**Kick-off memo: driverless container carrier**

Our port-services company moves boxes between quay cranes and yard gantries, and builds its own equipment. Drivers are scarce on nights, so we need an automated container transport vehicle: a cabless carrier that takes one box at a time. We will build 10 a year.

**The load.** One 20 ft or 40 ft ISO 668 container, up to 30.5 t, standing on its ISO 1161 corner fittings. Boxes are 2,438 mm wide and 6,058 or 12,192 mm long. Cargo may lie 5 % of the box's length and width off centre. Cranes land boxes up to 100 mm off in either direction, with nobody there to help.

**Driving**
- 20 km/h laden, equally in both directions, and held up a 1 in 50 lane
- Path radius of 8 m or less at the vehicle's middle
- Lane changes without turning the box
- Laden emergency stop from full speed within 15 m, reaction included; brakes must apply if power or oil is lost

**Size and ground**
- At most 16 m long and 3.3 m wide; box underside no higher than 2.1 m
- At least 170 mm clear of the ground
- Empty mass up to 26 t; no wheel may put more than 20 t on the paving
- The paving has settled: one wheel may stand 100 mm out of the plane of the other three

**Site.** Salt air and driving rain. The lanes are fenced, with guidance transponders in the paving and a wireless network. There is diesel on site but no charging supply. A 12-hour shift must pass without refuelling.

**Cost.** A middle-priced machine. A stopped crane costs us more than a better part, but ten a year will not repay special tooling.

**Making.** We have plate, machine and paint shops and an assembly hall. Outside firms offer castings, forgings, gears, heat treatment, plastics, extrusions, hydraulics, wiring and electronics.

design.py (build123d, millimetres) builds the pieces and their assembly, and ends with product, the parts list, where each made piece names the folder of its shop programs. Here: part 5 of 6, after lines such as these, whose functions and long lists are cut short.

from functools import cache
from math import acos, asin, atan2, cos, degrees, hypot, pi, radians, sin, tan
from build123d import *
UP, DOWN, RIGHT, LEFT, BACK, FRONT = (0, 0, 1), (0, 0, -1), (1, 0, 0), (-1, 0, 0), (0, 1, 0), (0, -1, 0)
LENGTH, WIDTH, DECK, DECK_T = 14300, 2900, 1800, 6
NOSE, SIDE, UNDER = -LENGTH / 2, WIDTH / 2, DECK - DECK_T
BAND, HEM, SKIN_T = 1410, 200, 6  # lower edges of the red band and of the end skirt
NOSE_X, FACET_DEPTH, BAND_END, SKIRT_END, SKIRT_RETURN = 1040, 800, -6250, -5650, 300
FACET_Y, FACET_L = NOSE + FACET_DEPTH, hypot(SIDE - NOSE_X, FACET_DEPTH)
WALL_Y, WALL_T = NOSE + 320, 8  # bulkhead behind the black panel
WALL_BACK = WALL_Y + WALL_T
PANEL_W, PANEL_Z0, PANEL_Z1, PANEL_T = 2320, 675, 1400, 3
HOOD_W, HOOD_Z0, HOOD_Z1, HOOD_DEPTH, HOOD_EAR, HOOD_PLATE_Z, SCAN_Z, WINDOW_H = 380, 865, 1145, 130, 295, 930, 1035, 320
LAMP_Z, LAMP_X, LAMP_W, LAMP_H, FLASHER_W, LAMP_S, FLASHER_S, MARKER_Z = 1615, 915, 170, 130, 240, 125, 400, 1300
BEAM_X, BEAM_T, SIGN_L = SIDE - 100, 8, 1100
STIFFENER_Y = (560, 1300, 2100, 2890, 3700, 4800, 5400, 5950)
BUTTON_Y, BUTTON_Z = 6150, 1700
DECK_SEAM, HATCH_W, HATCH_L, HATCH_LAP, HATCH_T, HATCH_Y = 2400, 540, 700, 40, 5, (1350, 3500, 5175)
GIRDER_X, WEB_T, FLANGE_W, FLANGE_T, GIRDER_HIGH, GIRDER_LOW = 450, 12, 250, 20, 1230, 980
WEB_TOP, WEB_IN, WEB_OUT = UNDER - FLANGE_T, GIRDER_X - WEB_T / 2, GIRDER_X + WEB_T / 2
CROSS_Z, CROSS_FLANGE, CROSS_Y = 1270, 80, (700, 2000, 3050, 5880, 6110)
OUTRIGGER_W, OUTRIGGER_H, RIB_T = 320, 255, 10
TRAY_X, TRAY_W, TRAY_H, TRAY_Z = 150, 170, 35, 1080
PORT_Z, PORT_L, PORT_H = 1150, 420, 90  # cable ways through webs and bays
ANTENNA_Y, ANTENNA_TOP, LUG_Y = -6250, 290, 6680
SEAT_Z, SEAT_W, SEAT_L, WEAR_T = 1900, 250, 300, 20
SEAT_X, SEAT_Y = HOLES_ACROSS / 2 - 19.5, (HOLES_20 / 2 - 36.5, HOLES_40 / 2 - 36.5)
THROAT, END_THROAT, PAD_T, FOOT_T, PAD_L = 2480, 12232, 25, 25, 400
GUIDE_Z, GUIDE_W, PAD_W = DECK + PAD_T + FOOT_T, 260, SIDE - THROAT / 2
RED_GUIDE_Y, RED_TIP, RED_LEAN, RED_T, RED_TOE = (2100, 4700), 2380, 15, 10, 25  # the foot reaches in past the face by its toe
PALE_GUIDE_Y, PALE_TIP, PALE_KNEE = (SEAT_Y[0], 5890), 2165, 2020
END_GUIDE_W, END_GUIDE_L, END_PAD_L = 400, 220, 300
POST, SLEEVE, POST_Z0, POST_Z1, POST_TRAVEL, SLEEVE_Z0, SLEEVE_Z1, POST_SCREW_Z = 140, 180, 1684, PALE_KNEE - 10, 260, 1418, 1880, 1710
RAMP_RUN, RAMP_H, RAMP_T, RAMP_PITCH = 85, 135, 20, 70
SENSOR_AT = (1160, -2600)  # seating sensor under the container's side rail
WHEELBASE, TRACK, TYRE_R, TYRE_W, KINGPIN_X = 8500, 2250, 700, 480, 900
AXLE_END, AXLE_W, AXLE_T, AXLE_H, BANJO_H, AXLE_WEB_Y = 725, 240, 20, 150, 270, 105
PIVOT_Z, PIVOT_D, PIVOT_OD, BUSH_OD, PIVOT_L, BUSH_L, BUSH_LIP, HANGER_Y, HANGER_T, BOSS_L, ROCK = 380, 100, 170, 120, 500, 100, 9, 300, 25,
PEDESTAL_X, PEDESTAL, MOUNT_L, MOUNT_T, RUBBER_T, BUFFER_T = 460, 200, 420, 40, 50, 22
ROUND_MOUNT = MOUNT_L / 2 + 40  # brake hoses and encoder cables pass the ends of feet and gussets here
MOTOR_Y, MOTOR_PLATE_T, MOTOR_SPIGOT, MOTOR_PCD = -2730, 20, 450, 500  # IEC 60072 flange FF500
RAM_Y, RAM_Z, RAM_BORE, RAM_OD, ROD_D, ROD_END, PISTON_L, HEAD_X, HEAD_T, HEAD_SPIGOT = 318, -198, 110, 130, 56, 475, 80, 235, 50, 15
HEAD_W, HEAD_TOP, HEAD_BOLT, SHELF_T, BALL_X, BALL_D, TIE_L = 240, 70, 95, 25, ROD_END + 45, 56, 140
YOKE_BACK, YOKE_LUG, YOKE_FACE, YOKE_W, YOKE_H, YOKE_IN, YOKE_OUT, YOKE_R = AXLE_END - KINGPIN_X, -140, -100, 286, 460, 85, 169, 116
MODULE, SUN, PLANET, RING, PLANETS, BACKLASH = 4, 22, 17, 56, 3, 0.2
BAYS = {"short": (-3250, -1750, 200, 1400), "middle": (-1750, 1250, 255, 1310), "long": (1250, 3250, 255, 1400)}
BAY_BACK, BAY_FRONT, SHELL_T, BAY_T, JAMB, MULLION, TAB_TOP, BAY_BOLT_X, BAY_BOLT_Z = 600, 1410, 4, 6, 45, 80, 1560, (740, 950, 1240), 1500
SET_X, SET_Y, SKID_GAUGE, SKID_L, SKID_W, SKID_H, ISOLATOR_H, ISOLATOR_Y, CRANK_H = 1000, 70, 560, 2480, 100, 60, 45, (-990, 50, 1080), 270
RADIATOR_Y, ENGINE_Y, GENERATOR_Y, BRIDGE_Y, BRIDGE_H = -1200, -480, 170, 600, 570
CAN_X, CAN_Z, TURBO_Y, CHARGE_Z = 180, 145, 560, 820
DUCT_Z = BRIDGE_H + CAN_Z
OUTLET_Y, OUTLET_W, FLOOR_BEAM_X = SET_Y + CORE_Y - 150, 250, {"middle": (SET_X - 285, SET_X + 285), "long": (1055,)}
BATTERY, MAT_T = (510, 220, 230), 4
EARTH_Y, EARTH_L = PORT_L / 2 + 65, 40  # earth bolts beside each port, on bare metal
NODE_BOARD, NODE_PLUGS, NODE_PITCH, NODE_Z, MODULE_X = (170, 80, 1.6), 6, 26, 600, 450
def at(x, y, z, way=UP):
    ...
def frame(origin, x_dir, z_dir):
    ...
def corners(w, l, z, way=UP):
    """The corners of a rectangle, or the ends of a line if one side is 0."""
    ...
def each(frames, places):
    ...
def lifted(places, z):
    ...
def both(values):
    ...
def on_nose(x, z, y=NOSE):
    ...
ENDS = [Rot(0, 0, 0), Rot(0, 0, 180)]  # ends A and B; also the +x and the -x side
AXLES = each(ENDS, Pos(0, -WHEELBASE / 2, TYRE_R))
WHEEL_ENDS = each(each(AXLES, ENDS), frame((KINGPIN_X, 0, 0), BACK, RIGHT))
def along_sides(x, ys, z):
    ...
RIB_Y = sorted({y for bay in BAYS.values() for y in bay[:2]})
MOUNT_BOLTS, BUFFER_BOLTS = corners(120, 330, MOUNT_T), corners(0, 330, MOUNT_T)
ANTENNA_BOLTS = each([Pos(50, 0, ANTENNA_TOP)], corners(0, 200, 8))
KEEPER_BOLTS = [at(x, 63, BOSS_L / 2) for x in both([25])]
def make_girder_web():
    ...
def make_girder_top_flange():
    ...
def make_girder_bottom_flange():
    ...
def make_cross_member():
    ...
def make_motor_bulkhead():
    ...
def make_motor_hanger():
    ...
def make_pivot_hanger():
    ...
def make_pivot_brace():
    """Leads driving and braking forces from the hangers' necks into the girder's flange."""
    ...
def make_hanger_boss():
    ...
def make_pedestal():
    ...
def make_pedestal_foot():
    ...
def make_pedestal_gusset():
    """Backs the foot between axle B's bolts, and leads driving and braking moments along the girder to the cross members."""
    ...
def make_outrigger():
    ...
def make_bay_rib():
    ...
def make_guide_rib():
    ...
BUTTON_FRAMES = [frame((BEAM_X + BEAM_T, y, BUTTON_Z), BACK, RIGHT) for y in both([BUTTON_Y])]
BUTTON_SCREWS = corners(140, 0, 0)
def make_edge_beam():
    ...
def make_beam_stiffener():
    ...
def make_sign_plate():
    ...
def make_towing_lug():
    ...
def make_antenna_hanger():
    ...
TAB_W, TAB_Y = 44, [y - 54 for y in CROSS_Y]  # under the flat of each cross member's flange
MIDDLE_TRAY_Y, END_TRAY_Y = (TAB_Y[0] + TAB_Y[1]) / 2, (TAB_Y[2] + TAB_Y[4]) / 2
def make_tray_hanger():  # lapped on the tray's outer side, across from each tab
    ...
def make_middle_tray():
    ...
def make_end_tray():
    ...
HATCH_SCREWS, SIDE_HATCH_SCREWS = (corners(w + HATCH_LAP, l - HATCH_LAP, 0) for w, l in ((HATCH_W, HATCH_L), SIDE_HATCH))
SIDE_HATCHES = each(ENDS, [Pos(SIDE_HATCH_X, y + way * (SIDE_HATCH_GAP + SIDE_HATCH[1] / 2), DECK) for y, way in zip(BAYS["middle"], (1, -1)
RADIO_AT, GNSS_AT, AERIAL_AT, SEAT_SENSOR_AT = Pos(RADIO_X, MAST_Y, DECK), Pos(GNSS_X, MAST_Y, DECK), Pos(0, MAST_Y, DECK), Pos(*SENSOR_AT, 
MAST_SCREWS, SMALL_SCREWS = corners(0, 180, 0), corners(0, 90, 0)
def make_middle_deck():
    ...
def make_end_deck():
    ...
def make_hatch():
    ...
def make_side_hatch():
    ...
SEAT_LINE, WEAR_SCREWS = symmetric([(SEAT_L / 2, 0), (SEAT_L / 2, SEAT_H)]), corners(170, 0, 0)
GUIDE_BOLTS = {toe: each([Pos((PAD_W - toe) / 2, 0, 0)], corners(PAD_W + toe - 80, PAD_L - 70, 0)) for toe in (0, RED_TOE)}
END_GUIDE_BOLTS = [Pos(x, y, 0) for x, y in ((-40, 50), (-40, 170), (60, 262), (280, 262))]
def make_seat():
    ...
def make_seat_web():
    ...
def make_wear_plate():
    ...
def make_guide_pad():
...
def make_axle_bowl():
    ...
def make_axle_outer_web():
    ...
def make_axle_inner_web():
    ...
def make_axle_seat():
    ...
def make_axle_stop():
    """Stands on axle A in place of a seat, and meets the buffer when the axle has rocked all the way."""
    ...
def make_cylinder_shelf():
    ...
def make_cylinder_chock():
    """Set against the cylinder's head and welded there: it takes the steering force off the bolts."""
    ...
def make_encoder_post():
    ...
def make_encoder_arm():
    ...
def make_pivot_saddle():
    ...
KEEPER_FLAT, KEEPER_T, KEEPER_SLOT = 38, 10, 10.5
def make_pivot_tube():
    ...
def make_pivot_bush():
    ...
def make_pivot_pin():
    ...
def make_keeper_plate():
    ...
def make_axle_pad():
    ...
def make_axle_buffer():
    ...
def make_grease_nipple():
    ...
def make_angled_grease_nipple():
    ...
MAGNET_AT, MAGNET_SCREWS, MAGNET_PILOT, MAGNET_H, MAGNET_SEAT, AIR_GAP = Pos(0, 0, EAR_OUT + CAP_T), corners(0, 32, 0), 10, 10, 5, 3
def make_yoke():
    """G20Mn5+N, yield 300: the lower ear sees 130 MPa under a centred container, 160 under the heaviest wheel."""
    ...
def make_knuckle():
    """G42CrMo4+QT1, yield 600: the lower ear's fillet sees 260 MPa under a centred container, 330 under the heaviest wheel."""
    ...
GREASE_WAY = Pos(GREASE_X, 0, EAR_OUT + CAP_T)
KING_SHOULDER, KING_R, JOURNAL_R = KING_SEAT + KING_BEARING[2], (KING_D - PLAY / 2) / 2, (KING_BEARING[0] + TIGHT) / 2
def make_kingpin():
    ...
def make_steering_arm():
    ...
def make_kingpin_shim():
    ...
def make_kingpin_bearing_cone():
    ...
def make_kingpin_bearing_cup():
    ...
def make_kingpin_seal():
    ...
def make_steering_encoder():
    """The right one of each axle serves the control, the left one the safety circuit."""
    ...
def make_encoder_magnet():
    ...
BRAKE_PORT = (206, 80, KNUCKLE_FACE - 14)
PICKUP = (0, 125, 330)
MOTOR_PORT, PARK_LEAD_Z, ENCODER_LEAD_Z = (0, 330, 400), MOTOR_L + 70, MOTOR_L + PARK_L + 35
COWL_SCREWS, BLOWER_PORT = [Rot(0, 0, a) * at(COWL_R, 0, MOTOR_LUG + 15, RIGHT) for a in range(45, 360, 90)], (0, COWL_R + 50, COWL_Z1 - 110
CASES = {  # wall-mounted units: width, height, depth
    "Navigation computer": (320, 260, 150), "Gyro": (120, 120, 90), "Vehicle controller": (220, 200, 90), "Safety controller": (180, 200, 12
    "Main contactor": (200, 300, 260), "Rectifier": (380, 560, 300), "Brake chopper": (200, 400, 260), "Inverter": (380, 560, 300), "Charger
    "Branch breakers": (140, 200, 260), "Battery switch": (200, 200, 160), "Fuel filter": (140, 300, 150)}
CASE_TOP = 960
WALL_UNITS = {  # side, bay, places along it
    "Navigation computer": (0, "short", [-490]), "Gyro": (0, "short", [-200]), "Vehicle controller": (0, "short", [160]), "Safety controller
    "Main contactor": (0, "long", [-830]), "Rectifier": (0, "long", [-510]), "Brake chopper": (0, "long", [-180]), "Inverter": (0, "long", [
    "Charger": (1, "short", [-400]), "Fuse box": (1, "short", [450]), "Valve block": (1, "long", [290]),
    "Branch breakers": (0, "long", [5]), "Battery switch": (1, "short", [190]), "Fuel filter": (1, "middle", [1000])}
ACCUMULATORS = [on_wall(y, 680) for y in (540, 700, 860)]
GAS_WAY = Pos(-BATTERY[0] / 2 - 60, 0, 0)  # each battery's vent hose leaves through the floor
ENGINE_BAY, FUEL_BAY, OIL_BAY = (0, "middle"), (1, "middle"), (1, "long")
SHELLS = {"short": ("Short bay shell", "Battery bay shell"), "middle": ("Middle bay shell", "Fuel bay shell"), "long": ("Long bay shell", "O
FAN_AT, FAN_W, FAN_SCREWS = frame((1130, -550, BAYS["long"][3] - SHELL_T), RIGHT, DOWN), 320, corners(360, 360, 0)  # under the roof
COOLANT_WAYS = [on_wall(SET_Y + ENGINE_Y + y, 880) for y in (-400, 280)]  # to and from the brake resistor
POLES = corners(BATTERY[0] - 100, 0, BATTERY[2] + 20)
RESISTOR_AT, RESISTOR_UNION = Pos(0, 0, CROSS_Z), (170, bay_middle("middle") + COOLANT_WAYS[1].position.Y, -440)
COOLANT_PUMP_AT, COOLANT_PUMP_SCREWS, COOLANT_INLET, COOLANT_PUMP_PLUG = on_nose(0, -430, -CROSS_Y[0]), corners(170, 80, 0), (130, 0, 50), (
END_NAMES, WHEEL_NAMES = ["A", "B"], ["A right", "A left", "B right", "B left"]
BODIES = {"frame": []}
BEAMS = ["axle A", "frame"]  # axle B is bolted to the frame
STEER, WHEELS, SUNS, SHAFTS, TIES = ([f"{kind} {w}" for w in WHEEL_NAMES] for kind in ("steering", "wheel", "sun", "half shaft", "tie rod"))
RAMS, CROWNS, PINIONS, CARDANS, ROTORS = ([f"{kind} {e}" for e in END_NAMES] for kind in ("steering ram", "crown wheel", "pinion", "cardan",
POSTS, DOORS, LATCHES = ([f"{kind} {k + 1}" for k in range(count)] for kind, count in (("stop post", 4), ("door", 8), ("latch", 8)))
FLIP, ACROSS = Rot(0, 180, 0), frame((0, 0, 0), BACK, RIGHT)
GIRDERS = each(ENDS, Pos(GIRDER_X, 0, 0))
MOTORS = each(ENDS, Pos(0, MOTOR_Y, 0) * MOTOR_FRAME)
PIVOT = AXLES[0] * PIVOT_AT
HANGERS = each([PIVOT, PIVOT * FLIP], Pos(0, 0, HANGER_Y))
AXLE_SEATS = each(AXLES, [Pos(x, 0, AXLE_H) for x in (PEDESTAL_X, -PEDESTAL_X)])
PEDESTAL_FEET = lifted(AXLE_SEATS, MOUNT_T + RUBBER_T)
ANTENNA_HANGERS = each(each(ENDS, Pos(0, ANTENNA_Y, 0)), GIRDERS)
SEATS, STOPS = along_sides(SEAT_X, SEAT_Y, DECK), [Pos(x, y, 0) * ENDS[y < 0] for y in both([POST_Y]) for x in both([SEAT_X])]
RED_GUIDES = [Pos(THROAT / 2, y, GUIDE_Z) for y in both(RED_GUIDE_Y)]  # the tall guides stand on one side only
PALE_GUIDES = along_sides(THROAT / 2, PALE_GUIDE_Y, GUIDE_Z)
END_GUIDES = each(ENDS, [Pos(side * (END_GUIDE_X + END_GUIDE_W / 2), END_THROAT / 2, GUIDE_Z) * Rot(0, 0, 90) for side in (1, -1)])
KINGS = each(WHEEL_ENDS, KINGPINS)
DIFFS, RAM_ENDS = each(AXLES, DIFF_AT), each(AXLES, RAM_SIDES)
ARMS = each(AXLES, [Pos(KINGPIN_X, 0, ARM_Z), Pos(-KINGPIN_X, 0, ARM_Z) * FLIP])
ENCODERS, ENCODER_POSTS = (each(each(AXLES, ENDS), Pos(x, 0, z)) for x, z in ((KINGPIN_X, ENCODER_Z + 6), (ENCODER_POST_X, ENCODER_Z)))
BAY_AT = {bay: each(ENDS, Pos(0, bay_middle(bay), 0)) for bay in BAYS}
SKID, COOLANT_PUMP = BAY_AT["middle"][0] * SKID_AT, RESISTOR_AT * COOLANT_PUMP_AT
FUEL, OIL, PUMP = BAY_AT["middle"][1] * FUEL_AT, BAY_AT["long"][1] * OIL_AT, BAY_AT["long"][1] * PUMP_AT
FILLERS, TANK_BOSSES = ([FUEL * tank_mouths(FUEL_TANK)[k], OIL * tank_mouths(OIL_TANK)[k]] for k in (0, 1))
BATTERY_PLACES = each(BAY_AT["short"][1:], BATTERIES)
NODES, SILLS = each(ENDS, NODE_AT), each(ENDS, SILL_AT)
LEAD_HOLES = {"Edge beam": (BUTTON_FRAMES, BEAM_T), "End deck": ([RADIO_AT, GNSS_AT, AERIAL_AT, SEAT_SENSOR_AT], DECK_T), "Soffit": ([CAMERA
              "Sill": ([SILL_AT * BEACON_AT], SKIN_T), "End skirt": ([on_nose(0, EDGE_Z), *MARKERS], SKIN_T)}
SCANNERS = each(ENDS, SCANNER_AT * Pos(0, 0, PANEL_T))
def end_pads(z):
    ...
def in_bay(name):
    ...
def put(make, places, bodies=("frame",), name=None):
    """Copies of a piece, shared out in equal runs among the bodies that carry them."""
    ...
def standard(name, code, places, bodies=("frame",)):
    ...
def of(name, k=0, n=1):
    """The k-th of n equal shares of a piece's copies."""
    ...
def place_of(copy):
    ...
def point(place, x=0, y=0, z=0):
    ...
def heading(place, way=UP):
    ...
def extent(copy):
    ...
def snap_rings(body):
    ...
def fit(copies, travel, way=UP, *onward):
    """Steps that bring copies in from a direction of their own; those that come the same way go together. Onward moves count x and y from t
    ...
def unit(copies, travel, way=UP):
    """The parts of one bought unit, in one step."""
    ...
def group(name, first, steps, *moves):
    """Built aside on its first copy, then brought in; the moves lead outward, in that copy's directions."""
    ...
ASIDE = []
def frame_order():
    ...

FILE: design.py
def wheel_end_order(w):
    def my(*names):
        return [copy for name in names for copy in of(name, w, 4)]

    name = WHEEL_NAMES[w]
    steps, rings = fit(my("Half shaft seal"), 260, DOWN), fit(snap_rings(SHAFTS[w])[:1], 30) + fit(snap_rings(SHAFTS[w])[1:], 30, DOWN)
    steps += group(f"half shaft {name}", my("Half shaft"), unit(my("Shaft bearing inner ring", "Shaft bearing outer ring"), 200) + rings + unit([f"Joint bell-{w + 1}", f"Joint star-{w + 1}"], 100), (0, 0, 950))
    for k in (0, 1):
        steps += unit([my("Kingpin bearing cone")[k], my("Kingpin bearing cup")[k]], 150, DOWN)
    steps += fit(my("Kingpin shim"), 150) + fit(my("Kingpin seal"), 150, DOWN) + fit(my("Knuckle"), 250) + fit(my("Kingpin"), 180) + fit(my("Arm dowel"), 130)
    steps += fit(my("Angled grease nipple") + [f"Grease nipple-{w + 2}"], 60)
    steps += [{"put": my("Steering arm"), "from": DOWN, "travel": 100}] + fit(my("Kingpin bolt", "Arm bolt"), 130)
    steps += group(f"spindle {name}", my("Spindle"), fit(my("Stub shaft seal"), 100, DOWN) + fit(my("Stub bush"), 100, DOWN), (0, 0, 100)) + fit(my("Spindle bolt"), 260) + fit(my("Service brake"), 250) + fit(my("Brake bolt"), 250)
    steps += group(f"hub {name}", my("Hub"), fit(my("Wheel stud"), 220, DOWN) + unit(my("Inner bearing cone", "Inner bearing cup"), 100, DOWN) + fit(my("Hub seal"), 50, DOWN), (0, 0, 220))
    steps += unit(my("Outer bearing cone", "Outer bearing cup"), 120, DOWN) + fit(my("Wheel shim"), 60)
    steps += group(f"ring {name}", my("Ring carrier"), fit(my("Ring gear"), 60) + fit(of("Spring pin", w, 8), 60), (0, 0, 100)) + fit(my("Ring carrier dowel", "Ring carrier screw"), 150)
    steps += group(f"stub shaft {name}", my("Stub shaft"), fit(snap_rings(SUNS[w]), 30, DOWN), (0, 0, 420))
    steps += fit(my("Sun thrust bush"), 100, DOWN) + fit(my("Sun gear"), 100) + fit(my("Sun circlip"), 50) + fit(my("Carrier o ring") + of("Spring pin", 4 + w, 8), 120)
    planets = fit(my("Planet pin"), 150, DOWN)
    for k in range(PLANETS):
        planets += group(f"planet {name} {k + 1}", [my("Planet gear")[k]], fit([my("Planet bearing")[k]], 70), (0, 0, -150))
    planets += fit(my("Planet cage"), 150, DOWN) + fit(my("Cage screw"), 150)
    steps += group(f"carrier {name}", my("Planet carrier"), planets + fit(of("Oil plug", w, 6), 40), (0, 0, 130)) + fit(my("Carrier screw"), 170) + fit(my("Brake drum"), 360)
    return steps


def cylinder_order(e):
    def my(name, side):
        return of(name, 2 * e + side, 4)

    piston = fit(of("Piston seal", e, 2), 500) + fit(of("Piston guide ring", e, 2)[:1], 500, DOWN) + fit(of("Piston guide ring", e, 2)[1:], 500)
    steps = group(f"piston {END_NAMES[e]}", of("Piston rod", e, 2), piston, (0, 0, 750))
    for side in (0, 1):
        seals = fit(my("Rod seal", side) + my("Barrel o ring", side), 60, DOWN) + fit(my("Rod guide ring", side), 40, DOWN) + fit(my("Rod wiper", side), 40) + fit(my("Hose union", side), 40)
        steps += group(f"head {WHEEL_NAMES[2 * e + side]}", my("Cylinder head", side), seals, (0, 0, 300))
    steps += fit(of("Stay rod", e, 2), 820) + fit(of("Stay rod nut", e, 2), 220)
    return group(f"cylinder {END_NAMES[e]}", of("Cylinder barrel", e, 2), steps, (400, 0, 0)) + fit(of("Cylinder bolt", e, 2), 100)


def axle_order(e):
    def my(*names):
        return [copy for name in names for copy in of(name, e, 2)]

    steps = fit(my("Axle inner web", "Axle outer web"), 100) + fit(my("Axle flange")[1:], 200, DOWN) + fit(my("Yoke"), 100) + fit(of(("Axle stop", "Axle seat")[e]) + my("Encoder post"), 200) + fit(my("Cylinder shelf"), 200, DOWN) + fit(my("Cylinder chock"), 50)
    if e == 0:
        steps += fit("Pivot saddle", 100, BACK) + fit("Pivot tube", 200, BACK) + fit("Pivot bush", 320, DOWN) + fit(of("Grease nipple")[:1], 30, UP, (100, 0, 0), (0, 0, 200))
    steps += fit(my("Axle bowl", "Axle breather") + of("Oil plug", 4 + e, 6), 200)
    steps += unit(my("Differential carrier", "Crown wheel", "Side gear", "Bevel pinion"), 700) + fit(my("Differential bolt"), 400) + cylinder_order(e)
    for w in (2 * e, 2 * e + 1):
        nuts = of("Tie rod nut")[2 * w:2 * w + 2]
        inner, outer = of("Axial joint ball", w, 4) + of("Axial joint socket", w, 4), of("Rod end socket", w, 4) + of("Rod end ball", w, 4)
        steps += unit(inner[::-1], 600) + fit(nuts[:1], 450) + fit(of("Tie rod", w, 4), 450)
        steps += group(f"rod end {WHEEL_NAMES[w]}", outer, fit(nuts[1:], 100, DOWN), (0, 0, 400))
        steps += wheel_end_order(w) + fit([f"Tie rod nut-{9 + w}"], 60)
    for name in ("Encoder magnet", "Magnet screw", "Encoder arm", "Encoder arm screw", "Steering encoder", "Steering encoder screw"):
        steps += fit(my(name), 250)
    return group(f"axle {END_NAMES[e]}", my("Axle flange")[:1], steps, (0, 0, -1100))


def drive_order(e):
    n = e + 1
    ends = fit(snap_rings(CARDANS[e]), 30) + unit([f"Joint bell-{4 + n}", f"Joint star-{4 + n}"], 100) + unit([f"Plunge bell-{n}", f"Plunge star-{n}"], 100)
    tail = [step for name in ("Parking brake", "Parking brake bolt", "Motor encoder", "Motor encoder screw") for step in fit(of(name, e, 2), 220)]
    tail += fit(of("Motor fan", e, 2), 320) + fit(of("Cowl screw", e, 2), 60)
    return (fit(snap_rings(PINIONS[e]), 30, DOWN, (0, 0, -900)) + group(f"cardan {END_NAMES[e]}", of("Cardan shaft", e, 2), ends, (0, 0, 1250), (0, -700, 0))
            + group(f"motor {END_NAMES[e]}", [f"Motor stator-{n}", f"Motor rotor-{n}"], tail + fit(snap_rings(ROTORS[e]), 30, DOWN), (0, 0, 120), (0, -900, 0))
            + fit(of("Motor bolt", e, 2)[:8], 80, UP, (0, 0, -900)) + fit(of("Motor bolt", e, 2)[8:], 60, UP, (235, 0, 0), (0, 0, -900)))


def door_order(k):
    """The gasket is stuck on last, with the door open, once the hinges are welded."""
    leaf, *carried = BODIES[DOORS[k]]
    latch = unit([f"Latch body-{k + 1}", f"Latch cam-{k + 1}"], 60, DOWN) + fit(of("Latch nut", k, 8), 30)
    hinges = [step for halves in zip(of("Hinge pin half", k, 8), of("Hinge cup half", k, 8)) for step in unit(list(halves), 60)]
    for piece, way in (("Vent louvre", DOWN), ("Door breather", UP), ("Breather nut", UP)):
        latch += fit([copy for copy in of(piece) if copy in carried], 60, way)
    return group(DOORS[k], [leaf], latch, (-25, 0, 0), (0, 0, 100)) + hinges + fit([(of("Short door gasket") + of("Long door gasket"))[k]], 100)


def tank_order(kind, k):
    steps = fit("Fuel tank baffle", 700) + fit(of("Tank boss")[2:], 50, DOWN) + fit("Fuel drain plug", 50) if kind == "Fuel" else []
    steps += fit(f"{kind} tank end", 100, BACK) + fit(f"{kind} tank lid", 100) + fit(of("Tank boss", k, 3) + of("Filler neck", k, 2), 100) + fit(("Fuel tank head", "Tank head")[k], 700)
    return group(f"{kind.lower()} tank", of(f"{kind} tank trough"), steps, (0, 0, 60), (900, 0, 0)) + fit(of("Tank bolt", k, 2), 120) + fit(of("Tank nut", k, 2), 40)


def through_door(copies):
    return [{"put": copies, "path": [[0, 0, 60], heading(place_of(copies[0]), (900, 0, 0))]}]


def bay_order(side, bay):
    name = f"{bay.title()} bay"
    walls = of(f"{name} wall", side, 2)
    steps = fit("Radiator wall", 350, FRONT) if (side, bay) == ENGINE_BAY else []
    steps += fit(walls[:1], 50, FRONT) + fit(walls[1:], 50, BACK) + fit(of(f"{name} front", side, 2), 50, RIGHT)
    doors = [] if bay == "middle" else [4 * (bay == "long") + 2 * side + k for k in (0, 1)]
    steps += fit(of("Bay nut", 2 * side + (bay == "long"), 4), 40) if doors else fit(of("Bay apron", side, 2), 50, DOWN)
    if bay in FLOOR_BEAM_X:
        steps += fit(of(f"{bay.title()} floor beam", side, 2), 100, LEFT, (0, 0, -100))
    if doors:
        steps += fit(of("Bay drain", doors[0] // 2, 4), 40) + fit(of("Drain nut", doors[0] // 2, 4), 100, UP, (900, 0, 0))
    row = list(BAYS).index(bay)
    units = [copy for piece, where in WALL_UNITS.items() if where[:2] == (side, bay) for copy in of(piece)] + (of("Accumulator") if (side, bay) == (1, "long") else [])
    y0, y1 = sorted(y * (1 - 2 * side) for y in BAYS[bay][:2])
    studs, washers, nuts = ([c for c in of(piece) if y0 < place_of(c).position.Y < y1 and (place_of(c).position.X < 0) == side] for piece in ("Case stud", "Case washer", "Case nut"))
    steps = fit(studs, 60, DOWN) + steps + fit([f"Cable seal-{1 + 2 * row + side}"], 60) + [step for piece in ("Earth bolt", "Earth nut") for step in fit(of(piece, 3 * side + row, 6)[1:], 60)]
    for copies in (units, washers, nuts):
        hidden = [c for c in copies if doors and extent(c).min.Y - MULLION / 2 < (y0 + y1) / 2 < extent(c).max.Y + MULLION / 2]  # these pass beside the mullion
        steps += fit(hidden, 340, UP, (0, 200, 0), (900, 0, 0)) + fit([c for c in copies if c not in hidden], 900)
    if bay == "long":
        steps += fit(of("Roof fan", side, 2), 200, UP, (700, 0, 0)) + fit(of("Fan screw", side, 2), 200, UP, (700, 0, 0))
    if (side, bay) == (0, "middle"):
        genset = [step for k in (0, 1) for step in group(f"skid rail {k + 1}", of("Skid rail", k, 2), fit(of("Isolator", k, 2), 50, DOWN) + fit(of("Skid bolt", k, 2), 100), (0, 0, -150))]
        genset += fit("Radiator", 400, FRONT) + [step for bolt in of("Generator set bolt") for step in fit([bolt], 50, UP, (place_of(bolt).position.X - SET_X, 0, 0))]
        exhaust = fit("Tail pipe", 100, BACK) + fit("Pipe stay", 100, FRONT) + [{"put": of("Pipe lagging"), "in_place": "tied"}]
        genset += group("bridge", ["Skid bridge-1"], fit(["Skid bridge-2"], 50, RIGHT) + fit(["Silencer-1", "Air cleaner-1"], 100) + fit("Canister screw", 40) + exhaust, (0, 0, 900)) + fit("Pipe stay bolt", 40, UP, (200, 0, 0))
        genset += [step for k in (0, 1) for step in fit(of("Bridge bolt", k, 2), 40, UP, (400 * k - 200, 0, 0))]
        steps += fit("Radiator seal", 50, DOWN, (900, 0, 0)) + fit("Hose grommet", 60) + group("generator set", ["Engine-1", "Generator-1"], genset, (0, 0, 45), (1000, 0, 0)) + fit("Isolator screw", 100)
    if (side, bay) == (1, "middle"):
        steps += tank_order("Fuel", 0)
    if (side, bay) == (1, "long"):
        steps += tank_order("Oil", 1) + through_door(of("Hydraulic pump")) + fit("Pump bolt", 100)
    if (side, bay) == (1, "short"):
        steps += through_door(of("Vent grommet")) + through_door(of("Battery mat")) + through_door(of("Battery")) + [{"put": of("Battery clamp"), "path": [[0, 0, 300], [-900, 0, 0]]}] + fit("Clamp bolt", 50) + fit("Clamp nut", 40)
    if bay == "middle":
        steps += group(f"rail {side + 1}", of("Rail strap", side, 2), fit(of("Cover rail", side, 2), 30, LEFT), (0, 0, 60))
        steps += fit(of("Lower cover", side, 2) + (of("Fuel grille") if side else of("Exhaust cover") + of("Grille")), 50) + fit(of("Cover screw", side, 2), 40)
    for k in doors:
        steps += door_order(k)
    return group(f"{bay} bay {side + 1}", of(SHELLS[bay][side]), steps, (0, 0, -1500))


def fittings_order():
    steps = fit("Wear plate", 100) + fit("Wear plate screw", 60)
    for k in range(4):
        hood = fit(of("Guide cheek")[16 + 2 * k:18 + 2 * k], 50) + fit(of("End guide", k, 4), 400) + fit(of("End guide back", k, 4), 120, RIGHT) + fit(of("End guide rib", k, 4), 120, RIGHT)
        steps += group(f"end guide {k + 1}", of("End guide foot", k, 4), hood, (0, 0, -400 if k % 2 else 400))
        steps += group(f"side guide {k + 1}", of("Guide foot", k, 4), fit(of("Side guide", k, 4), 50), (0, 0, 600))
    for k in range(8):
        steps += group(f"corner guide {k + 1}", of("Corner guide foot", k, 8), fit(of("Guide cheek")[2 * k:2 * k + 2], 50) + fit(of("Corner guide", k, 8), 400), (0, 0, 600))
    steps += fit("Guide bolt", 80) + fit("Guidance antenna", 300, DOWN) + fit("Antenna bolt", 60, UP, (0, -450, 0), (0, 0, -300))
    for e in (0, 1):
        inside = [step for name in ("Node board", "Board screw", "Node lid", "Lid screw") for step in fit(of(name, e, 2), 80)]
        steps += group(f"node {END_NAMES[e]}", of("Node box", e, 2), inside, (0, 0, 20), (0, -700, 0))
    steps += fit(of("Safety module") + of("Network hub"), 100) + fit("End panel", 400, FRONT) + fit(of("Number board") + of("Scanner"), 400) + fit("Scanner screw", 400) + fit("Type plate", 400)
    for e in (0, 1):
        steps += group(f"hood {END_NAMES[e]}", of("Scanner hood", e, 2), fit(of("Hood roof", e, 2), 30, BACK) + fit(of("Hood plate", e, 2), 30), (0, 0, 400))
    for name in ("Head lamp", "Direction lamp", "Marker lamp", "Beacon", "Radio", "Position receiver", "Aerial", "Seat sensor", "Hatch", "Side hatch"):
        steps += fit(name, 100)
    for k in range(4):
        steps += unit(of("Stop button box", k, 4) + of("Stop button", k, 4), 150)
    steps += fit("Camera", 100, UP, (0, 500, 0)) + fit("Contact strip", 900, FRONT)
    return steps + fit(of("Fitting screw", 0, 2), 40) + fit(of("Fitting screw", 1, 2), 40) + fit("Panel screw", 40) + fit("Hatch screw", 40)


def order():
    steps = frame_order() + fit(of("Grommet")[:6] + of("Bulkhead grommet"), 60) + fit("Lead grommet", 20) + fit("Axle buffer", 100, DOWN) + fit("Buffer screw", 60) + fit("Axle pad", 100, DOWN)
    steps += axle_order(0) + fit("Pivot pin", 750) + fit("Keeper plate", 60, BACK) + fit("Keeper screw", 60) + axle_order(1) + fit("Axle bolt", 200)
    steps += fit(of("Axle nut")[::2], 60, UP, (0, 400, 0)) + fit(of("Axle nut")[1::2], 60, UP, (0, -400, 0))
    steps += drive_order(0) + drive_order(1)
    steps += group("brake resistor", of("Brake resistor"), fit("Coolant pump", 50) + fit("Coolant pump screw", 260), (0, 0, -1100)) + fit("Resistor bolt", 240, UP, (0, 650, 0), (0, 0, 600))
    for k in range(4):
        steps += unit(of("Post damper", k, 4) + of("Post damper rod", k, 4), 520)
    steps += fit("Post spring", 800)
    for k in range(4):
        steps += group(POSTS[k], of("Stop post", k, 4), fit(of("Post cap", k, 4), 40) + fit(of("Post ramp", k, 4), 40), (0, 0, 520))
        steps += [step for name in ("Post washer", "Post screw, thread lock") for step in fit(of(name, k, 4), 120, UP, (0, 0, -1600))]
    steps += fit("Damper washer", 160) + fit("Damper nut", 160)
    for side in (0, 1):
        for bay in BAYS:
            steps += bay_order(side, bay)
    steps += [{"put": [packer], "path": [[0, 0, -200], heading(place_of(packer), (900, 0, 0))]} for packer in of("Bay packer")]
    for k in range(2 * len(RIB_Y)):
        way_out = [(0, 0, 400)] if RIB_Y[k % len(RIB_Y)] in BAYS["middle"] else [(0, 0, -140), (900, 0, 0)]
        steps += fit(of("Bay washer", k, 8), 130, UP, *way_out) + fit(of("Bay bolt", k, 8), 130, UP, *way_out)
    for w in range(4):
        steps += unit(of("Rim", w, 4) + of("Tyre", w, 4), 600)
    steps += fit("Wheel nut", 220) + fittings_order() + unit(of("Container") + of("Container lock rod"), 700)
    return ASIDE + steps


# ======== Cables and hoses. A way is a list of corners; a fourth entry names the moving body that carries one
SIGNAL, SAFE, POWER, PLUS, EARTH, HOSE = "grey plastic", "yellow plastic", "orange plastic", "red plastic", "green plastic", "black rubber"
SIGNAL_TRAY, POWER_TRAY, OVER_TRAYS, BEND = 1, -1, PORT_Z + 20, 3.4
TAKEN, LAID = {}, []


def cable(d, finish, way):
    """Rounds each corner of a way to the cable's bend radius."""
    spots = [Vector(p[:3]) for p in way]
    runs = [(b - a).normalized() for a, b in zip(spots, spots[1:])]
    through = [(way[0], spots[0], runs[0])]
    for p, spot, before, after in zip(way[1:], spots[1:], runs, runs[1:]):
        if (reach := BEND * d * tan(radians(before.get_angle(after)) / 2)) > 0.01:
            through += [(p, spot - before * max(reach, d), before), (p, spot + after * max(reach, d), after)]
    through.append((way[-1], spots[-1], runs[-1]))
    return {"d": d, "finish": finish, "through": [[(*p, "frame")[3], [round(v, 1) for v in spot], [round(v, 4) for v in run]] for p, spot, run in through]}


def lane(room, d):
    """The middle of the next free width in a port or a row of plugs."""
    TAKEN[room] = TAKEN.get(room, 0) + d + 4
    return TAKEN[room] - d / 2


def along_tray(d, finish, side, a, b):
    """Joins two ways that end above the trays, in the lowest free place of one tray."""
    (_, ya, za), (_, yb, zb) = a[-1], b[-1]
    lo, hi, ramp = min(ya, yb), max(ya, yb), max(min((yb - ya) / 3, 300), -300)
    x, z = next((x, z) for z in range(TRAY_Z + 4 + d // 2, OVER_TRAYS, 2) for x in (side * (TRAY_X + TRAY_W - across) for across in range(8 + d // 2, TRAY_W - 8 - d // 2))
                if all(hypot(x - u, z - w) > (d + other) / 2 for u, w, other, y0, y1 in LAID if y0 < hi and lo < y1))
    LAID.append((x, z, d, lo, hi))
    return cable(d, finish, a + [(x, ya, za), (x, ya + ramp, z), (x, yb - ramp, z), (x, yb, zb)] + b[::-1])


def rise(p, z):
    return [p, (p[0], p[1], z)]


def plug(name, d, k=0):
    w, h, depth = CASES[name]
    return point(in_bay(name)[k], 14 - w / 2 + lane((name, k), d), h / 2 + 15, depth - 35)


def arch(d, finish, a, b, z=CASE_TOP + 100):
    return cable(d, finish, rise(a, z) + rise(b, z)[::-1])


def out_of(room, d, way):
    """Leads a way out through the ports in its bay's wall and in the girder."""
    side, bay = room
    x, y, z = point(BAY_AT[bay][side], WEB_IN - 30, PORT_L / 2 - 45 - lane(room, d), PORT_Z)
    return way[:len(way) - (abs(y - way[-1][1]) < 2 * BEND * d + 4)] + [(way[-1][0], y, z), (x, y, z)]


def from_unit(name, d, k=0):
    room, (x, y, z) = WALL_UNITS[name][:2], plug(name, d, k)
    if d > 16:
        return out_of(room, d, rise((x, y, z), PORT_Z))
    return out_of(room, d, rise((x, y, z), z + 60) + [((1 - 2 * room[0]) * (BAY_BACK + 100 + TAKEN.get(room, 0)), y, PORT_Z)])


def placed(place, way):
    return [(*point(place, *p[:3]), *p[3:]) for p in way]


def from_box(box, k):
    """Down out of a field box's socket and back from the bulkhead, at end A."""
    x, y, z = point(box, PLUG_X[k], -NODE_BOARD[1] / 2 - 1, 18) if box is NODE_AT else point(box, MODULE_PORT_X[k], -60, 18)
    return [(x, y, z), (x, y, 450), (x, y + 90 + 12 * k + 85 * (box is not NODE_AT), 450)]


def to_tray(e, box, k):
    way = from_box(box, k)
    return placed(ENDS[e], way + [(0, way[-1][1] + 40, OVER_TRAYS - 200), (0, way[-1][1] + 40, OVER_TRAYS)])


def behind(place, depth=60, aside=0):
    return [point(place, aside, 0, -depth), point(place, aside)]


def through_wall(box, k, x, z):
    way = from_box(box, k)
    return way + [(x, way[-1][1], low) for low in ([900, z] if z > 1000 else [z])]


def end_cables():
    """The ways from the three field boxes to the lamps and sensors of end A."""
    low, ways = WALL_WAYS["low"][1], []
    for side, k, flasher, lamps in ((1, 1, FLASHERS[0], LAMPS[:2]), (-1, 4, FLASHERS[1], LAMPS[2:])):
        feed, x = from_box(NODE_AT, k), side * WALL_WAYS["right"][0]
        ways += [(SIGNAL, feed + [(side * 900, feed[-1][1], 900), (side * 900, feed[-1][1], LAMP_Z), *behind(flasher, 70, side * 8)]),
                 (SIGNAL, [*behind(flasher, 45)[::-1], (x, WALL_BACK + 50, LAMP_Z), (x, WALL_Y - 80, LAMP_Z), *behind(lamps[0], 90, -side * 8)]),
                 (SIGNAL, behind(lamps[0], 70, side * 8)[::-1] + behind(lamps[1])),
                 (SIGNAL, [*behind(flasher, 110, -side * 8)[::-1], (side * 1200, FACET_Y, MARKER_Z), *behind(MARKERS[side < 0], 90)])]
        stop = from_box(SAFETY_AT, 3 - 3 * side)
        ways.append((SAFE, stop + [(side * 800, stop[-1][1], 700), (side * 800, stop[-1][1], BUTTON_Z), (side * 1100, -BUTTON_Y, BUTTON_Z), (side * (BEAM_X + BEAM_T), -BUTTON_Y, BUTTON_Z)]))
    for finish, box, k, x, unit_at in ((SAFE, SAFETY_AT, 4, -18, AERIAL_AT), (SIGNAL, SWITCH_AT, 4, -6, CAMERA_AT), (SIGNAL, SWITCH_AT, 5, 6, RADIO_AT), (SIGNAL, SWITCH_AT, 6, 18, GNSS_AT)):
        ways.append((finish, through_wall(box, k, x, LAMP_Z) + [(x, WALL_Y - 40, LAMP_Z), *behind(unit_at)]))
    return ways + [(SAFE, through_wall(SAFETY_AT, 1, 0, SCAN_Z) + [point(SCANNER_AT, z=PANEL_T)]),
                   (SAFE, through_wall(SAFETY_AT, 2, -12, low) + [(-12, WALL_Y - 60, low), *behind(on_nose(0, EDGE_Z))]),
                   (SIGNAL, through_wall(NODE_AT, 2, 12, low) + [(12, WALL_Y - 60, low), *behind(SILL_AT * BEACON_AT)]),
                   (SIGNAL, from_box(SWITCH_AT, 2) + rise((0, ANTENNA_Y, ANTENNA_TOP + 25), 400)[::-1])]

def axle_cables(e):
    axle, beam, motor = AXLES[e], BEAMS[e], MOTORS[e]
    top, z = OVER_TRAYS - TYRE_R, ENCODER_Z + 24
    angle, safe_angle = ([(k * (KINGPIN_X - 42), 0, z, beam), (k * 600, 0, z, beam), (k * 600, -ROUND_MOUNT, z, beam), (k * 260, -ROUND_MOUNT, z, beam), (k * 230, -555, 170), (k * 60, -735, 260), (k * 60, -785 - 12 * k, top)] for k in (1, -1))
    pickup = [(0, PICKUP[2], PICKUP[1], beam), (0, PICKUP[2], 190, beam), (0, 480, 200, beam), (30, 650, 150), (60, 800, 260), (60, 820, top)]
    seat = [*behind(SEAT_SENSOR_AT, 340)[::-1], (WEB_OUT + 80, SENSOR_AT[1], DECK - 340), (WEB_OUT + 80, SENSOR_AT[1], OVER_TRAYS + 5), (WEB_IN - 30, SENSOR_AT[1], OVER_TRAYS + 5)]
    terminal, feed = rise(point(motor, *MOTOR_PORT), PORT_Z + 10), from_unit("Inverter", 34, e)
    found = [cable(34, POWER, feed + terminal[::-1]) if e else along_tray(34, POWER, POWER_TRAY, feed, terminal),
             along_tray(8, SIGNAL, SIGNAL_TRAY, from_unit("Inverter", 8, e), rise(point(motor, 0, 44, ENCODER_LEAD_Z), OVER_TRAYS)),
             along_tray(8, POWER, POWER_TRAY, from_unit("Branch breakers", 8), rise(point(motor, *BLOWER_PORT), OVER_TRAYS)),
             along_tray(8, SAFE, SIGNAL_TRAY, from_unit("Safety controller", 8), from_unit("Inverter", 8, e)),
             along_tray(10, SAFE, SIGNAL_TRAY, from_unit("Safety controller", 10), to_tray(e, SAFETY_AT, 3)),
             along_tray(10, SIGNAL, SIGNAL_TRAY, from_unit("Vehicle controller", 10), to_tray(e, NODE_AT, 0)),
             along_tray(10, SIGNAL, SIGNAL_TRAY, from_unit("Navigation computer", 10), to_tray(e, SWITCH_AT, 0)),
             along_tray(6, SIGNAL, SIGNAL_TRAY, from_unit("Vehicle controller", 6), placed(axle, pickup)),
             along_tray(6, SIGNAL, SIGNAL_TRAY, to_tray(e, NODE_AT, 3), placed(axle, angle)),
             along_tray(6, SAFE, SIGNAL_TRAY, to_tray(e, SAFETY_AT, 5), placed(axle, safe_angle)),
             along_tray(6, SIGNAL, SIGNAL_TRAY, to_tray(e, NODE_AT, 5), placed(ENDS[e], seat))]
    for side, knuckle in zip((1, -1), STEER[2 * e:]):
        x, (y, z, out) = side * (HEAD_X + HEAD_T / 2), BRAKE_PORT
        # The brake hose crosses over the kingpin's axis, so that steering bends it without pulling
        ram = [(x, RAM_Y, RAM_Z + HEAD_TOP + 35, beam), (x, RAM_Y, 130, beam), (x, 520, 190, beam), (side * 150, 780, 90), (side * 20, 1000 + side * 20, 250), (side * 20, 1000 + side * 20, top)]
        brake = [(side * (KINGPIN_X + out), y, z, knuckle), (side * 940, y + 10, z, knuckle), (side * 915, y, 300, knuckle), (side * KINGPIN_X, 0, 350, knuckle), (side * 700, 0, 470, beam), (side * 580, ROUND_MOUNT, 300, beam),
                 (side * 320, ROUND_MOUNT, 300, beam), (side * 300, 620, 230), (side * 40, 900 + side * 15, 300), (side * 40, 900 + side * 15, top)]
        found += [along_tray(d, HOSE, POWER_TRAY, from_unit("Valve block", d), placed(axle, way)) for d, way in ((20, ram), (12, brake))]
    return found + [cable(7, finish, placed(ENDS[e], way)) for finish, way in end_cables()]


def cables():
    engine, generator = SKID * Pos(0, ENGINE_Y, 0), SKID * Pos(0, GENERATOR_Y, 0)
    fuel_head, oil_head = lifted(TANK_BOSSES, 65)
    plus, link_a, minus, link_b = (point(p) for p in each(lifted(BATTERY_PLACES, MAT_T), POLES))

    def from_engine(d, *way):
        return out_of(ENGINE_BAY, d, placed(engine, [*way, (*way[-1][:2], PORT_Z - SKID.position.Z)]))

    mains = out_of(ENGINE_BAY, 40, placed(generator, [(-140, 800, 530), (-320, 800, 530), (-320, 350, 530)]))
    found = [along_tray(40, POWER, POWER_TRAY, mains, from_unit("Main contactor", 40)),
             *[arch(26, POWER, plug("Rectifier", 26), plug(name, 26, k), z) for name, k, z in (("Brake chopper", 0, 1080), ("Inverter", 0, 1230), ("Inverter", 1, 1265))],
             arch(36, POWER, plug("Main contactor", 36), plug("Rectifier", 36), CASE_TOP + 150),
             cable(8, SAFE, from_unit("Safety controller", 8) + [(120, -2100, OVER_TRAYS), (120, -1900, OVER_TRAYS), *rise(point(MOTORS[0], 0, 145, PARK_LEAD_Z), 1000)[::-1]]),
             along_tray(8, SAFE, SIGNAL_TRAY, from_unit("Safety controller", 8), rise(point(MOTORS[1], 0, 145, PARK_LEAD_Z), OVER_TRAYS)),
             *axle_cables(0), *axle_cables(1),
             along_tray(26, POWER, POWER_TRAY, from_unit("Brake chopper", 26), rise((60, 540, CROSS_Z - 370), OVER_TRAYS)),
             arch(18, POWER, plug("Main contactor", 18), plug("Branch breakers", 18), 1300),
             along_tray(16, POWER, POWER_TRAY, from_unit("Branch breakers", 16), out_of(OIL_BAY, 16, rise(point(PUMP, 0, 140, 390), PORT_Z))),
             cable(12, POWER, from_unit("Branch breakers", 12) + from_unit("Charger", 12)[::-1]),
             *[arch(8, POWER, source, point(fan, z=4), 1340) for source, fan in zip((plug("Branch breakers", 8), point(PUMP, 40, 190, 390)), each(BAY_AT["long"], FAN_AT))],
             *[arch(14, finish, plug("Charger", 14), plug("Fuse box", 14), z) for finish, z in ((PLUS, 1260), (HOSE, 1280))], arch(20, HOSE, link_a, link_b, 590),
             *[arch(20, finish, pole, plug("Battery switch", 20)) for finish, pole in ((PLUS, plus), (HOSE, minus))],
             *[along_tray(20, finish, POWER_TRAY, from_unit("Battery switch", 20), from_engine(20, (-240, y, 400))) for finish, y in ((PLUS, 420), (HOSE, 380))],
             *[arch(14, finish, plug("Battery switch", 14), plug("Fuse box", 14), CASE_TOP + z) for finish, z in ((PLUS, 100), (HOSE, 80))],
             *[along_tray(12, PLUS, SIGNAL_TRAY, from_unit("Fuse box", 12), from_unit(name, 12)) for name in ("Navigation computer", "Vehicle controller", "Safety controller")],
             *[arch(8, SIGNAL, plug(a, 8), plug(b, 8, k), CASE_TOP + z) for a, b, k, z in (("Navigation computer", "Gyro", 0, 50), ("Navigation computer", "Vehicle controller", 0, 62),
                                                                                           ("Vehicle controller", "Safety controller", 0, 50), ("Inverter", "Inverter", 1, 50))],
             along_tray(8, SAFE, SIGNAL_TRAY, from_unit("Safety controller", 8), from_unit("Main contactor", 8)),
             along_tray(8, SIGNAL, SIGNAL_TRAY, from_unit("Vehicle controller", 8), from_unit("Inverter", 8)),
             along_tray(10, SIGNAL, SIGNAL_TRAY, from_unit("Vehicle controller", 10), from_engine(10, (-215, -200, 590), (-330, -200, 590))),
             along_tray(6, SIGNAL, SIGNAL_TRAY, from_unit("Vehicle controller", 6), out_of(FUEL_BAY, 6, rise(point(fuel_head), PORT_Z))),
             cable(12, SIGNAL, from_unit("Vehicle controller", 12) + from_unit("Valve block", 12)[::-1]),
             cable(8, SAFE, from_unit("Safety controller", 8) + from_unit("Valve block", 8)[::-1]),
             arch(14, HOSE, point(fuel_head, -25), plug("Fuel filter", 14)), cable(14, HOSE, from_unit("Fuel filter", 14) + from_engine(14, (-270, 80, 580))[::-1]),
             cable(14, HOSE, from_engine(14, (-300, 20, 580)) + out_of(FUEL_BAY, 14, rise(point(fuel_head, 25), PORT_Z))[::-1]),
             arch(32, HOSE, point(oil_head, 22), point(PUMP, 0, -385, 245), 930), arch(20, HOSE, point(PUMP, 0, -315, 245), plug("Valve block", 20)),
             arch(20, HOSE, plug("Valve block", 20), point(oil_head, -22))]
    bottles = each(BAY_AT["long"][1:], ACCUMULATORS)
    found += [arch(14, HOSE, a, point(bottle, -10, 280, 90)) for a, bottle in zip([plug("Valve block", 14)] + [point(p, 10, 280, 90) for p in bottles], bottles)]
    vent, x = MAT_T + BATTERY[2] - 20, GAS_WAY.position.X
    found += [cable(7, HOSE, placed(battery, [(-BATTERY[0] / 2, 0, vent), (x, 0, vent), (x, 0, -SHELL_T - 4)])) for battery in BATTERY_PLACES]
    wall, web, lug, edge = BAY_BACK + EARTH_L, WEB_OUT - EARTH_L, BAY_BACK + 24, PORT_L / 2 - 22
    strap = [(x, y, PORT_Z) for x, y in ((wall, EARTH_Y), (wall + 45, EARTH_Y), (wall + 45, edge), (web - 45, edge), (web - 45, EARTH_Y), (web, EARTH_Y))]
    found += [cable(12, EARTH, placed(place, strap)) for bay in BAYS for place in BAY_AT[bay]]
    star, source = rise(plug("Main contactor", 12), CASE_TOP + 60), point(generator, -226, EARTH_Y - GENERATOR_Y, CRANK_H)
    for bay, way in (("middle", [source]), ("long", star + [(lug, *star[-1][1:])])):
        found.append(cable(12, EARTH, way + rise(point(BAY_AT[bay][0], lug, EARTH_Y, PORT_Z - 5), way[-1][2])[::-1]))
    for way, union in zip(each(BAY_AT["middle"][:1], COOLANT_WAYS), (point(COOLANT_PUMP, *COOLANT_INLET), point(RESISTOR_AT, *RESISTOR_UNION))):
        _, y, z = way.position
        found.append(cable(40, HOSE, [(SET_X - 145, y, z), (500, y, z), (260, *union[1:]), union]))
    found.append(along_tray(10, PLUS, POWER_TRAY, from_unit("Fuse box", 10), rise(point(COOLANT_PUMP, *COOLANT_PUMP_PLUG), OVER_TRAYS)))
    found.append(cable(6, SIGNAL, from_unit("Vehicle controller", 6) + out_of(OIL_BAY, 6, rise(point(oil_head, 0, 30), PORT_Z))[::-1]))
    radiator, tail = RADIATOR_Y + 60 - ENGINE_Y, GENERATOR_Y - ENGINE_Y
    # Coolant out and back; compressor > charge-air cooler > inlet manifold; turbine > lagged bellows > silencer; air cleaner > compressor
    return found + [cable(d, finish, placed(engine, way)) for d, finish, way in (
        (40, HOSE, [(-280, radiator, 800), (-280, -400, 800), (-105, -250, 790)]), (40, HOSE, [(300, radiator, 230), (300, -260, 230), (190, -160, 230)]),
        (60, HOSE, [(290, 460, CHARGE_Z), (290, -200, CHARGE_Z), (290, -500, DUCT_Z), (290, radiator, DUCT_Z)]), (60, HOSE, [(-290, radiator, DUCT_Z), (-290, -470, DUCT_Z), (-202, -330, DUCT_Z)]),
        (120, "stainless steel", [(CAN_X, tail, DUCT_Z), (CAN_X, BRIDGE_Y - ENGINE_Y - 280, DUCT_Z)]), (90, HOSE, [(-CAN_X, BRIDGE_Y - ENGINE_Y - 220, DUCT_Z), (-CAN_X, tail, DUCT_Z)]))]


if __name__ == "__main__":
    fitting_screws = (each(LAMPS, LAMP_SCREWS) + each(FLASHERS, FLASHER_SCREWS) + EDGE_SCREWS + each([SILL_AT * BEACON_AT], BEACON_SCREWS) + each([RADIO_AT, GNSS_AT], MAST_SCREWS)
                      + each([CAMERA_AT, AERIAL_AT, SEAT_SENSOR_AT, *MARKERS], SMALL_SCREWS) + each(BUTTON_FRAMES, BUTTON_SCREWS) + each([NODE_AT, SAFETY_AT, SWITCH_AT], MODULE_SCREWS))
    panel_screws = lifted(PANEL_SCREWS, PANEL_T) + lifted(each(NUMBER_BOARDS, BOARD_SCREWS), PANEL_T + 2) + lifted(each([SCANNER_AT], HOOD_SCREWS), PANEL_T + 3)
    assembly = Compound(children=[
        *put(make_girder_web, GIRDERS),  # Girder web
        *put(make_girder_top_flange, lifted(GIRDERS, WEB_TOP)),  # Girder top flange
        *put(make_girder_bottom_flange, GIRDERS),  # Girder bottom flange
        *put(make_cross_member, each(ENDS, [Pos(0, -y, 0) for y in CROSS_Y])),  # Cross member
        *put(make_cross_member, [AXLES[1] * Pos(0, y, -TYRE_R) for y in both([HANGER_Y])]),  # Cross member
        *put(make_motor_bulkhead, each(ENDS, Pos(0, MOTOR_Y, 0))),  # Motor bulkhead
        *put(make_motor_hanger, MOTORS),  # Motor hanger
        *put(make_pivot_hanger, HANGERS),  # Pivot hanger
        *put(make_pivot_brace, [PIVOT, PIVOT * FLIP]),  # Pivot brace
        *put(make_hanger_boss, HANGERS),  # Hanger boss
        *put(make_pedestal, lifted(PEDESTAL_FEET, MOUNT_T)),  # Pedestal
        *put(make_pedestal_foot, PEDESTAL_FEET),  # Pedestal foot
        *put(make_pedestal_gusset, each(lifted(PEDESTAL_FEET[2:], MOUNT_T), ENDS)),  # Pedestal gusset
        *put(make_outrigger, along_sides(0, SEAT_Y, 0)),  # Outrigger
        *put(make_bay_rib, each(ENDS, [Pos(0, y, 0) for y in RIB_Y])),  # Bay rib
        *put(make_guide_rib, along_sides(0, (CROSS_Y[0], *RED_GUIDE_Y), 0)),  # Guide rib
        *put(make_edge_beam, ENDS),  # Edge beam
        *put(make_beam_stiffener, along_sides(BEAM_X + BEAM_T, (*STIFFENER_Y, -BAND_END - RIB_T / 2), (UNDER + BAND) / 2)),  # Beam stiffener
        *put(make_sign_plate, each(ENDS, frame((SIDE - 2, 0, (UNDER + BAND) / 2), BACK, RIGHT))),  # Sign plate
        *put(make_towing_lug, along_sides(GIRDER_X, [LUG_Y], GIRDER_HIGH)),  # Towing lug
        *put(make_antenna_hanger, ANTENNA_HANGERS),  # Antenna hanger
        *put(make_middle_tray, each(ENDS, [Pos(TRAY_X, y, 0) for y in both([MIDDLE_TRAY_Y])])),  # Middle tray
        *put(make_end_tray, [Pos(TRAY_X, y, 0) for y in both([END_TRAY_Y])]),  # End tray
        *put(make_tray_hanger, each(ENDS, [Pos(TRAY_X, y, 0) for y in both(TAB_Y[:2])]) + [Pos(TRAY_X, y, 0) for y in both(TAB_Y[2::2])]),  # Tray hanger
        *put(make_middle_deck, [Pos()]),  # Middle deck
        *put(make_end_deck, ENDS),  # End deck
        *put(make_hatch, [Pos(0, y, DECK) for y in both(HATCH_Y)]),  # Hatch
        *standard("Hatch screw", "ISO7380 M6x12", each([Pos(0, y, DECK + HATCH_T) for y in both(HATCH_Y)], HATCH_SCREWS)),  # Hatch screw
        *put(make_side_hatch, SIDE_HATCHES),  # Side hatch
        *standard("Hatch screw", "ISO7380 M6x12", each(lifted(SIDE_HATCHES, HATCH_T), SIDE_HATCH_SCREWS)),  # Hatch screw
        *put(make_seat, SEATS),  # Seat
        *put(make_seat_web, each(SEATS, corners(120, 0, 0))),  # Seat web
        *put(make_wear_plate, lifted(SEATS, SEAT_Z - DECK)),  # Wear plate
        *standard("Wear plate screw", "ISO10642 M10x30", each(lifted(SEATS, SEAT_Z - DECK), WEAR_SCREWS)),  # Wear plate screw
        *put(make_guide_pad, lifted(RED_GUIDES, DECK - GUIDE_Z)),  # Guide pad
        *put(make_corner_guide_pad, lifted(PALE_GUIDES, DECK - GUIDE_Z)),  # Corner guide pad
        *put(make_guide_foot, RED_GUIDES),  # Guide foot
        *put(make_corner_guide_foot, PALE_GUIDES),  # Corner guide foot
        *put(make_side_guide, RED_GUIDES),  # Side guide
        *put(make_corner_guide, PALE_GUIDES),  # Corner guide
        *put(make_guide_cheek, each(PALE_GUIDES, corners(0, GUIDE_W - 40, 0)) + each(END_GUIDES, corners(0, END_GUIDE_W - 40, 0))),  # Guide cheek
        *put(make_end_guide, END_GUIDES),  # End guide
        *put(make_end_guide_back, END_GUIDES),  # End guide back
        *put(make_end_guide_rib, END_GUIDES),  # End guide rib
        *put(make_end_guide_pad, end_pads(DECK + PAD_T / 2)),  # End guide pad
        *put(make_end_guide_foot, end_pads(GUIDE_Z - FOOT_T / 2)),  # End guide foot
        *standard("Guide bolt", "ISO4017 M20x45", each(RED_GUIDES, GUIDE_BOLTS[RED_TOE]) + each(PALE_GUIDES, GUIDE_BOLTS[0])),  # Guide bolt
        *standard("Guide bolt", "ISO4017 M20x45", [Pos(p.position) for p in each(end_pads(GUIDE_Z), END_GUIDE_BOLTS)]),  # Guide bolt
        *put(make_stop_sleeve, STOPS),  # Stop sleeve
        *put(make_sleeve_collar, lifted(STOPS, SLEEVE_Z1 - 8)),  # Sleeve collar
        *put(make_sleeve_liner, each(STOPS, LINERS)),  # Sleeve liner
        *put(make_sleeve_floor, lifted(STOPS, SLEEVE_Z0)),  # Sleeve floor
        *put(make_post_spring, lifted(STOPS, SLEEVE_Z0)),  # Post spring
        *put(make_stop_post, STOPS, POSTS),  # Stop post
        *put(make_post_cap, lifted(STOPS, POST_Z1), POSTS),  # Post cap
        *put(make_post_ramp, each(STOPS, corners(RAMP_PITCH, 0, PALE_KNEE)), POSTS),  # Post ramp
        *put(make_post_washer, each(STOPS, POST_SCREW), POSTS),  # Post washer
        *standard("Post screw, thread lock", "ISO4762 M16x16", lifted(each(STOPS, POST_SCREW), POST_WASHER[2]), POSTS),  # Post screw, thread lock
        *put(make_post_damper, lifted(STOPS, SLEEVE_Z0)),  # Post damper
        *put(make_post_damper_rod, lifted(STOPS, POST_Z1), POSTS),  # Post damper rod
        *put(make_damper_washer, lifted(STOPS, POST_Z1 + DAMPER_NECK), POSTS),  # Damper washer
        *standard("Damper nut", "ISO4032 M10", lifted(STOPS, POST_Z1 + DAMPER_NECK + DAMPER_WASHER[2]), POSTS),  # Damper nut
        *put(make_end_bulkhead, ENDS),  # End bulkhead
        *put(make_bulkhead_grommet, each(ENDS, WALL_HOLES)),  # Bulkhead grommet
        *put(make_lead_grommet, [p * at(0, 0, -t, DOWN) for places, t in LEAD_HOLES.values() for p in each(ENDS, places)]),  # Lead grommet
        *put(make_end_band, ENDS),  # End band
        *put(make_end_skirt, ENDS),  # End skirt
        *put(make_sill, SILLS),  # Sill
        *put(make_soffit, ENDS),  # Soffit
        *put(make_end_panel, ENDS),  # End panel
        *put(make_number_board, lifted(each(ENDS, NUMBER_BOARDS), PANEL_T)),  # Number board
        *put(make_type_plate, each(ENDS, TYPE_PLATE_AT)),  # Type plate
        *put(make_scanner_hood, SCANNERS),  # Scanner hood
        *put(make_hood_roof, each(SCANNERS, Pos(0, HOOD_Z1 - SCAN_Z, 0))),  # Hood roof
        *put(make_hood_plate, each(SCANNERS, Pos(0, HOOD_PLATE_Z - SCAN_Z, HOOD_DEPTH))),  # Hood plate
        *put(make_scanner, SCANNERS),  # Scanner
        *standard("Scanner screw", "ISO7380 M6x16", lifted(each(SCANNERS, SCANNER_SCREWS), 4)),  # Scanner screw
        *standard("Panel screw", "ISO7380 M6x12", each(ENDS, panel_screws)),  # Panel screw
        *put(make_head_lamp, each(ENDS, LAMPS)),  # Head lamp
        *put(make_direction_lamp, each(ENDS, FLASHERS)),  # Direction lamp
        *put(make_marker_lamp, each(ENDS, MARKERS)),  # Marker lamp
        *put(make_beacon, each(SILLS, BEACON_AT)),  # Beacon
        *put(make_contact_strip, ENDS),  # Contact strip
        *put(make_camera, each(ENDS, CAMERA_AT)),  # Camera
        *put(make_radio, each(ENDS, RADIO_AT)),  # Radio
        *put(make_position_receiver, each(ENDS, GNSS_AT)),  # Position receiver
        *put(make_aerial, each(ENDS, AERIAL_AT)),  # Aerial
        *put(make_seat_sensor, each(ENDS, SEAT_SENSOR_AT)),  # Seat sensor
        *put(make_stop_button_box, each(ENDS, BUTTON_FRAMES)),  # Stop button box
        *put(make_stop_button, each(ENDS, BUTTON_FRAMES)),  # Stop button
        *put(make_guidance_antenna, each(ENDS, Pos(0, ANTENNA_Y, ANTENNA_TOP))),  # Guidance antenna
        *standard("Antenna bolt", "ISO4017 M12x30", each(ANTENNA_HANGERS, ANTENNA_BOLTS)),  # Antenna bolt
        *put(make_node_box, NODES),  # Node box
        *put(make_node_lid, NODES),  # Node lid
        *put(make_node_board, lifted(NODES, 12)),  # Node board
        *standard("Board screw", "ISO4762 M3x8", lifted(each(NODES, BOARD_POSTS), NODE_BOARD[2])),  # Board screw
        *standard("Lid screw", "ISO4762 M4x12", lifted(each(NODES, LID_POSTS), 4)),  # Lid screw
        *put(make_safety_module, each(ENDS, SAFETY_AT)),  # Safety module
        *put(make_network_hub, each(ENDS, SWITCH_AT)),  # Network hub
        *standard("Fitting screw", "ISO7380 M6x12", lifted(each(ENDS, fitting_screws), 4)),  # Fitting screw
        *put(make_axle_flange, each(AXLES, [Pos(), FLIP]), BEAMS),  # Axle flange
        *put(make_axle_inner_web, DIFFS, BEAMS),  # Axle inner web
        *put(make_axle_outer_web, each(DIFFS, FLIP), BEAMS),  # Axle outer web
        *put(make_axle_bowl, each(DIFFS, FLIP), BEAMS),  # Axle bowl
        *put(make_yoke, WHEEL_ENDS, BEAMS),  # Yoke
        *put(make_axle_seat, AXLE_SEATS[2:], BEAMS[1:]),  # Axle seat
        *put(make_axle_stop, AXLE_SEATS[:2], BEAMS[:1]),  # Axle stop
        *put(make_cylinder_shelf, AXLES, BEAMS),  # Cylinder shelf
        *put(make_cylinder_chock, each(each(AXLES, Pos(0, RAM_Y, -BANJO_H)), ENDS), BEAMS),  # Cylinder chock
        *put(make_encoder_post, ENCODER_POSTS, BEAMS),  # Encoder post
        *put(make_encoder_arm, lifted(ENCODERS, -6), BEAMS),  # Encoder arm
        *standard("Encoder arm screw", "ISO7380 M6x12", each(lifted(ENCODER_POSTS, 6), ENCODER_ARM_SCREWS), BEAMS),  # Encoder arm screw
        *put(make_steering_encoder, ENCODERS, BEAMS),  # Steering encoder
        *put(make_encoder_magnet, each(KINGS[::2], MAGNET_AT), STEER),  # Encoder magnet
        *standard("Magnet screw", "ISO4762 M4x12", lifted(each(each(KINGS[::2], MAGNET_AT), MAGNET_SCREWS), MAGNET_SEAT), STEER),  # Magnet screw
        *standard("Steering encoder screw", "ISO7380 M6x12", lifted(each(ENCODERS, ENCODER_SCREWS), 4), BEAMS),  # Steering encoder screw
        *put(make_pivot_saddle, [PIVOT * Pos(0, 0, z) for z in both([AXLE_WEB_Y - AXLE_T / 2])], BEAMS[:1]),  # Pivot saddle
        *put(make_pivot_tube, [PIVOT], BEAMS[:1]),  # Pivot tube
        *put(make_pivot_bush, lifted([PIVOT, PIVOT * FLIP], -PIVOT_L / 2), BEAMS[:1]),  # Pivot bush
        *put(make_grease_nipple, [PIVOT * NIPPLE_AT], BEAMS[:1]),  # Grease nipple
        *put(make_pivot_pin, [PIVOT]),  # Pivot pin
        *put(make_keeper_plate, HANGERS[:1]),  # Keeper plate
        *standard("Keeper screw", "ISO4017 M12x30", lifted(each(HANGERS[:1], KEEPER_BOLTS), KEEPER_T)),  # Keeper screw
        *put(make_axle_buffer, PEDESTAL_FEET[:2]),  # Axle buffer
        *standard("Buffer screw", "ISO4017 M12x55", each(PEDESTAL_FEET[:2], BUFFER_BOLTS)),  # Buffer screw
        *put(make_axle_pad, lifted(PEDESTAL_FEET[2:], -MOUNT_T)),  # Axle pad
        *standard("Axle bolt", "ISO4017 M24x160", each(each(AXLE_SEATS[2:], MOUNT_BOLTS), at(0, 0, -MOUNT_T, DOWN))),  # Axle bolt
        *standard("Axle nut", "ISO4032 M24", each(PEDESTAL_FEET[2:], MOUNT_BOLTS)),  # Axle nut
        *put(make_kingpin_bearing_cup, each(KINGS, Pos(0, 0, KING_SHOULDER) * FLIP), BEAMS),  # Kingpin bearing cup
        *put(make_kingpin_bearing_cone, each(KINGS, Pos(0, 0, KING_SHOULDER) * FLIP), STEER),  # Kingpin bearing cone
        *put(make_kingpin_shim, lifted(KINGS, KING_SHOULDER), STEER),  # Kingpin shim
        *put(make_kingpin_seal, each(KINGS, Pos(0, 0, YOKE_OUT) * FLIP), BEAMS),  # Kingpin seal
        *put(make_knuckle, WHEEL_ENDS, STEER),  # Knuckle
        *put(make_kingpin, KINGS, STEER),  # Kingpin
        *put(make_grease_nipple, each(KINGS[1::2], GREASE_WAY), STEER),  # Grease nipple
        *put(make_angled_grease_nipple, each(KINGS[::2], GREASE_WAY), STEER),  # Angled grease nipple
        *put(make_steering_arm, ARMS, STEER),  # Steering arm
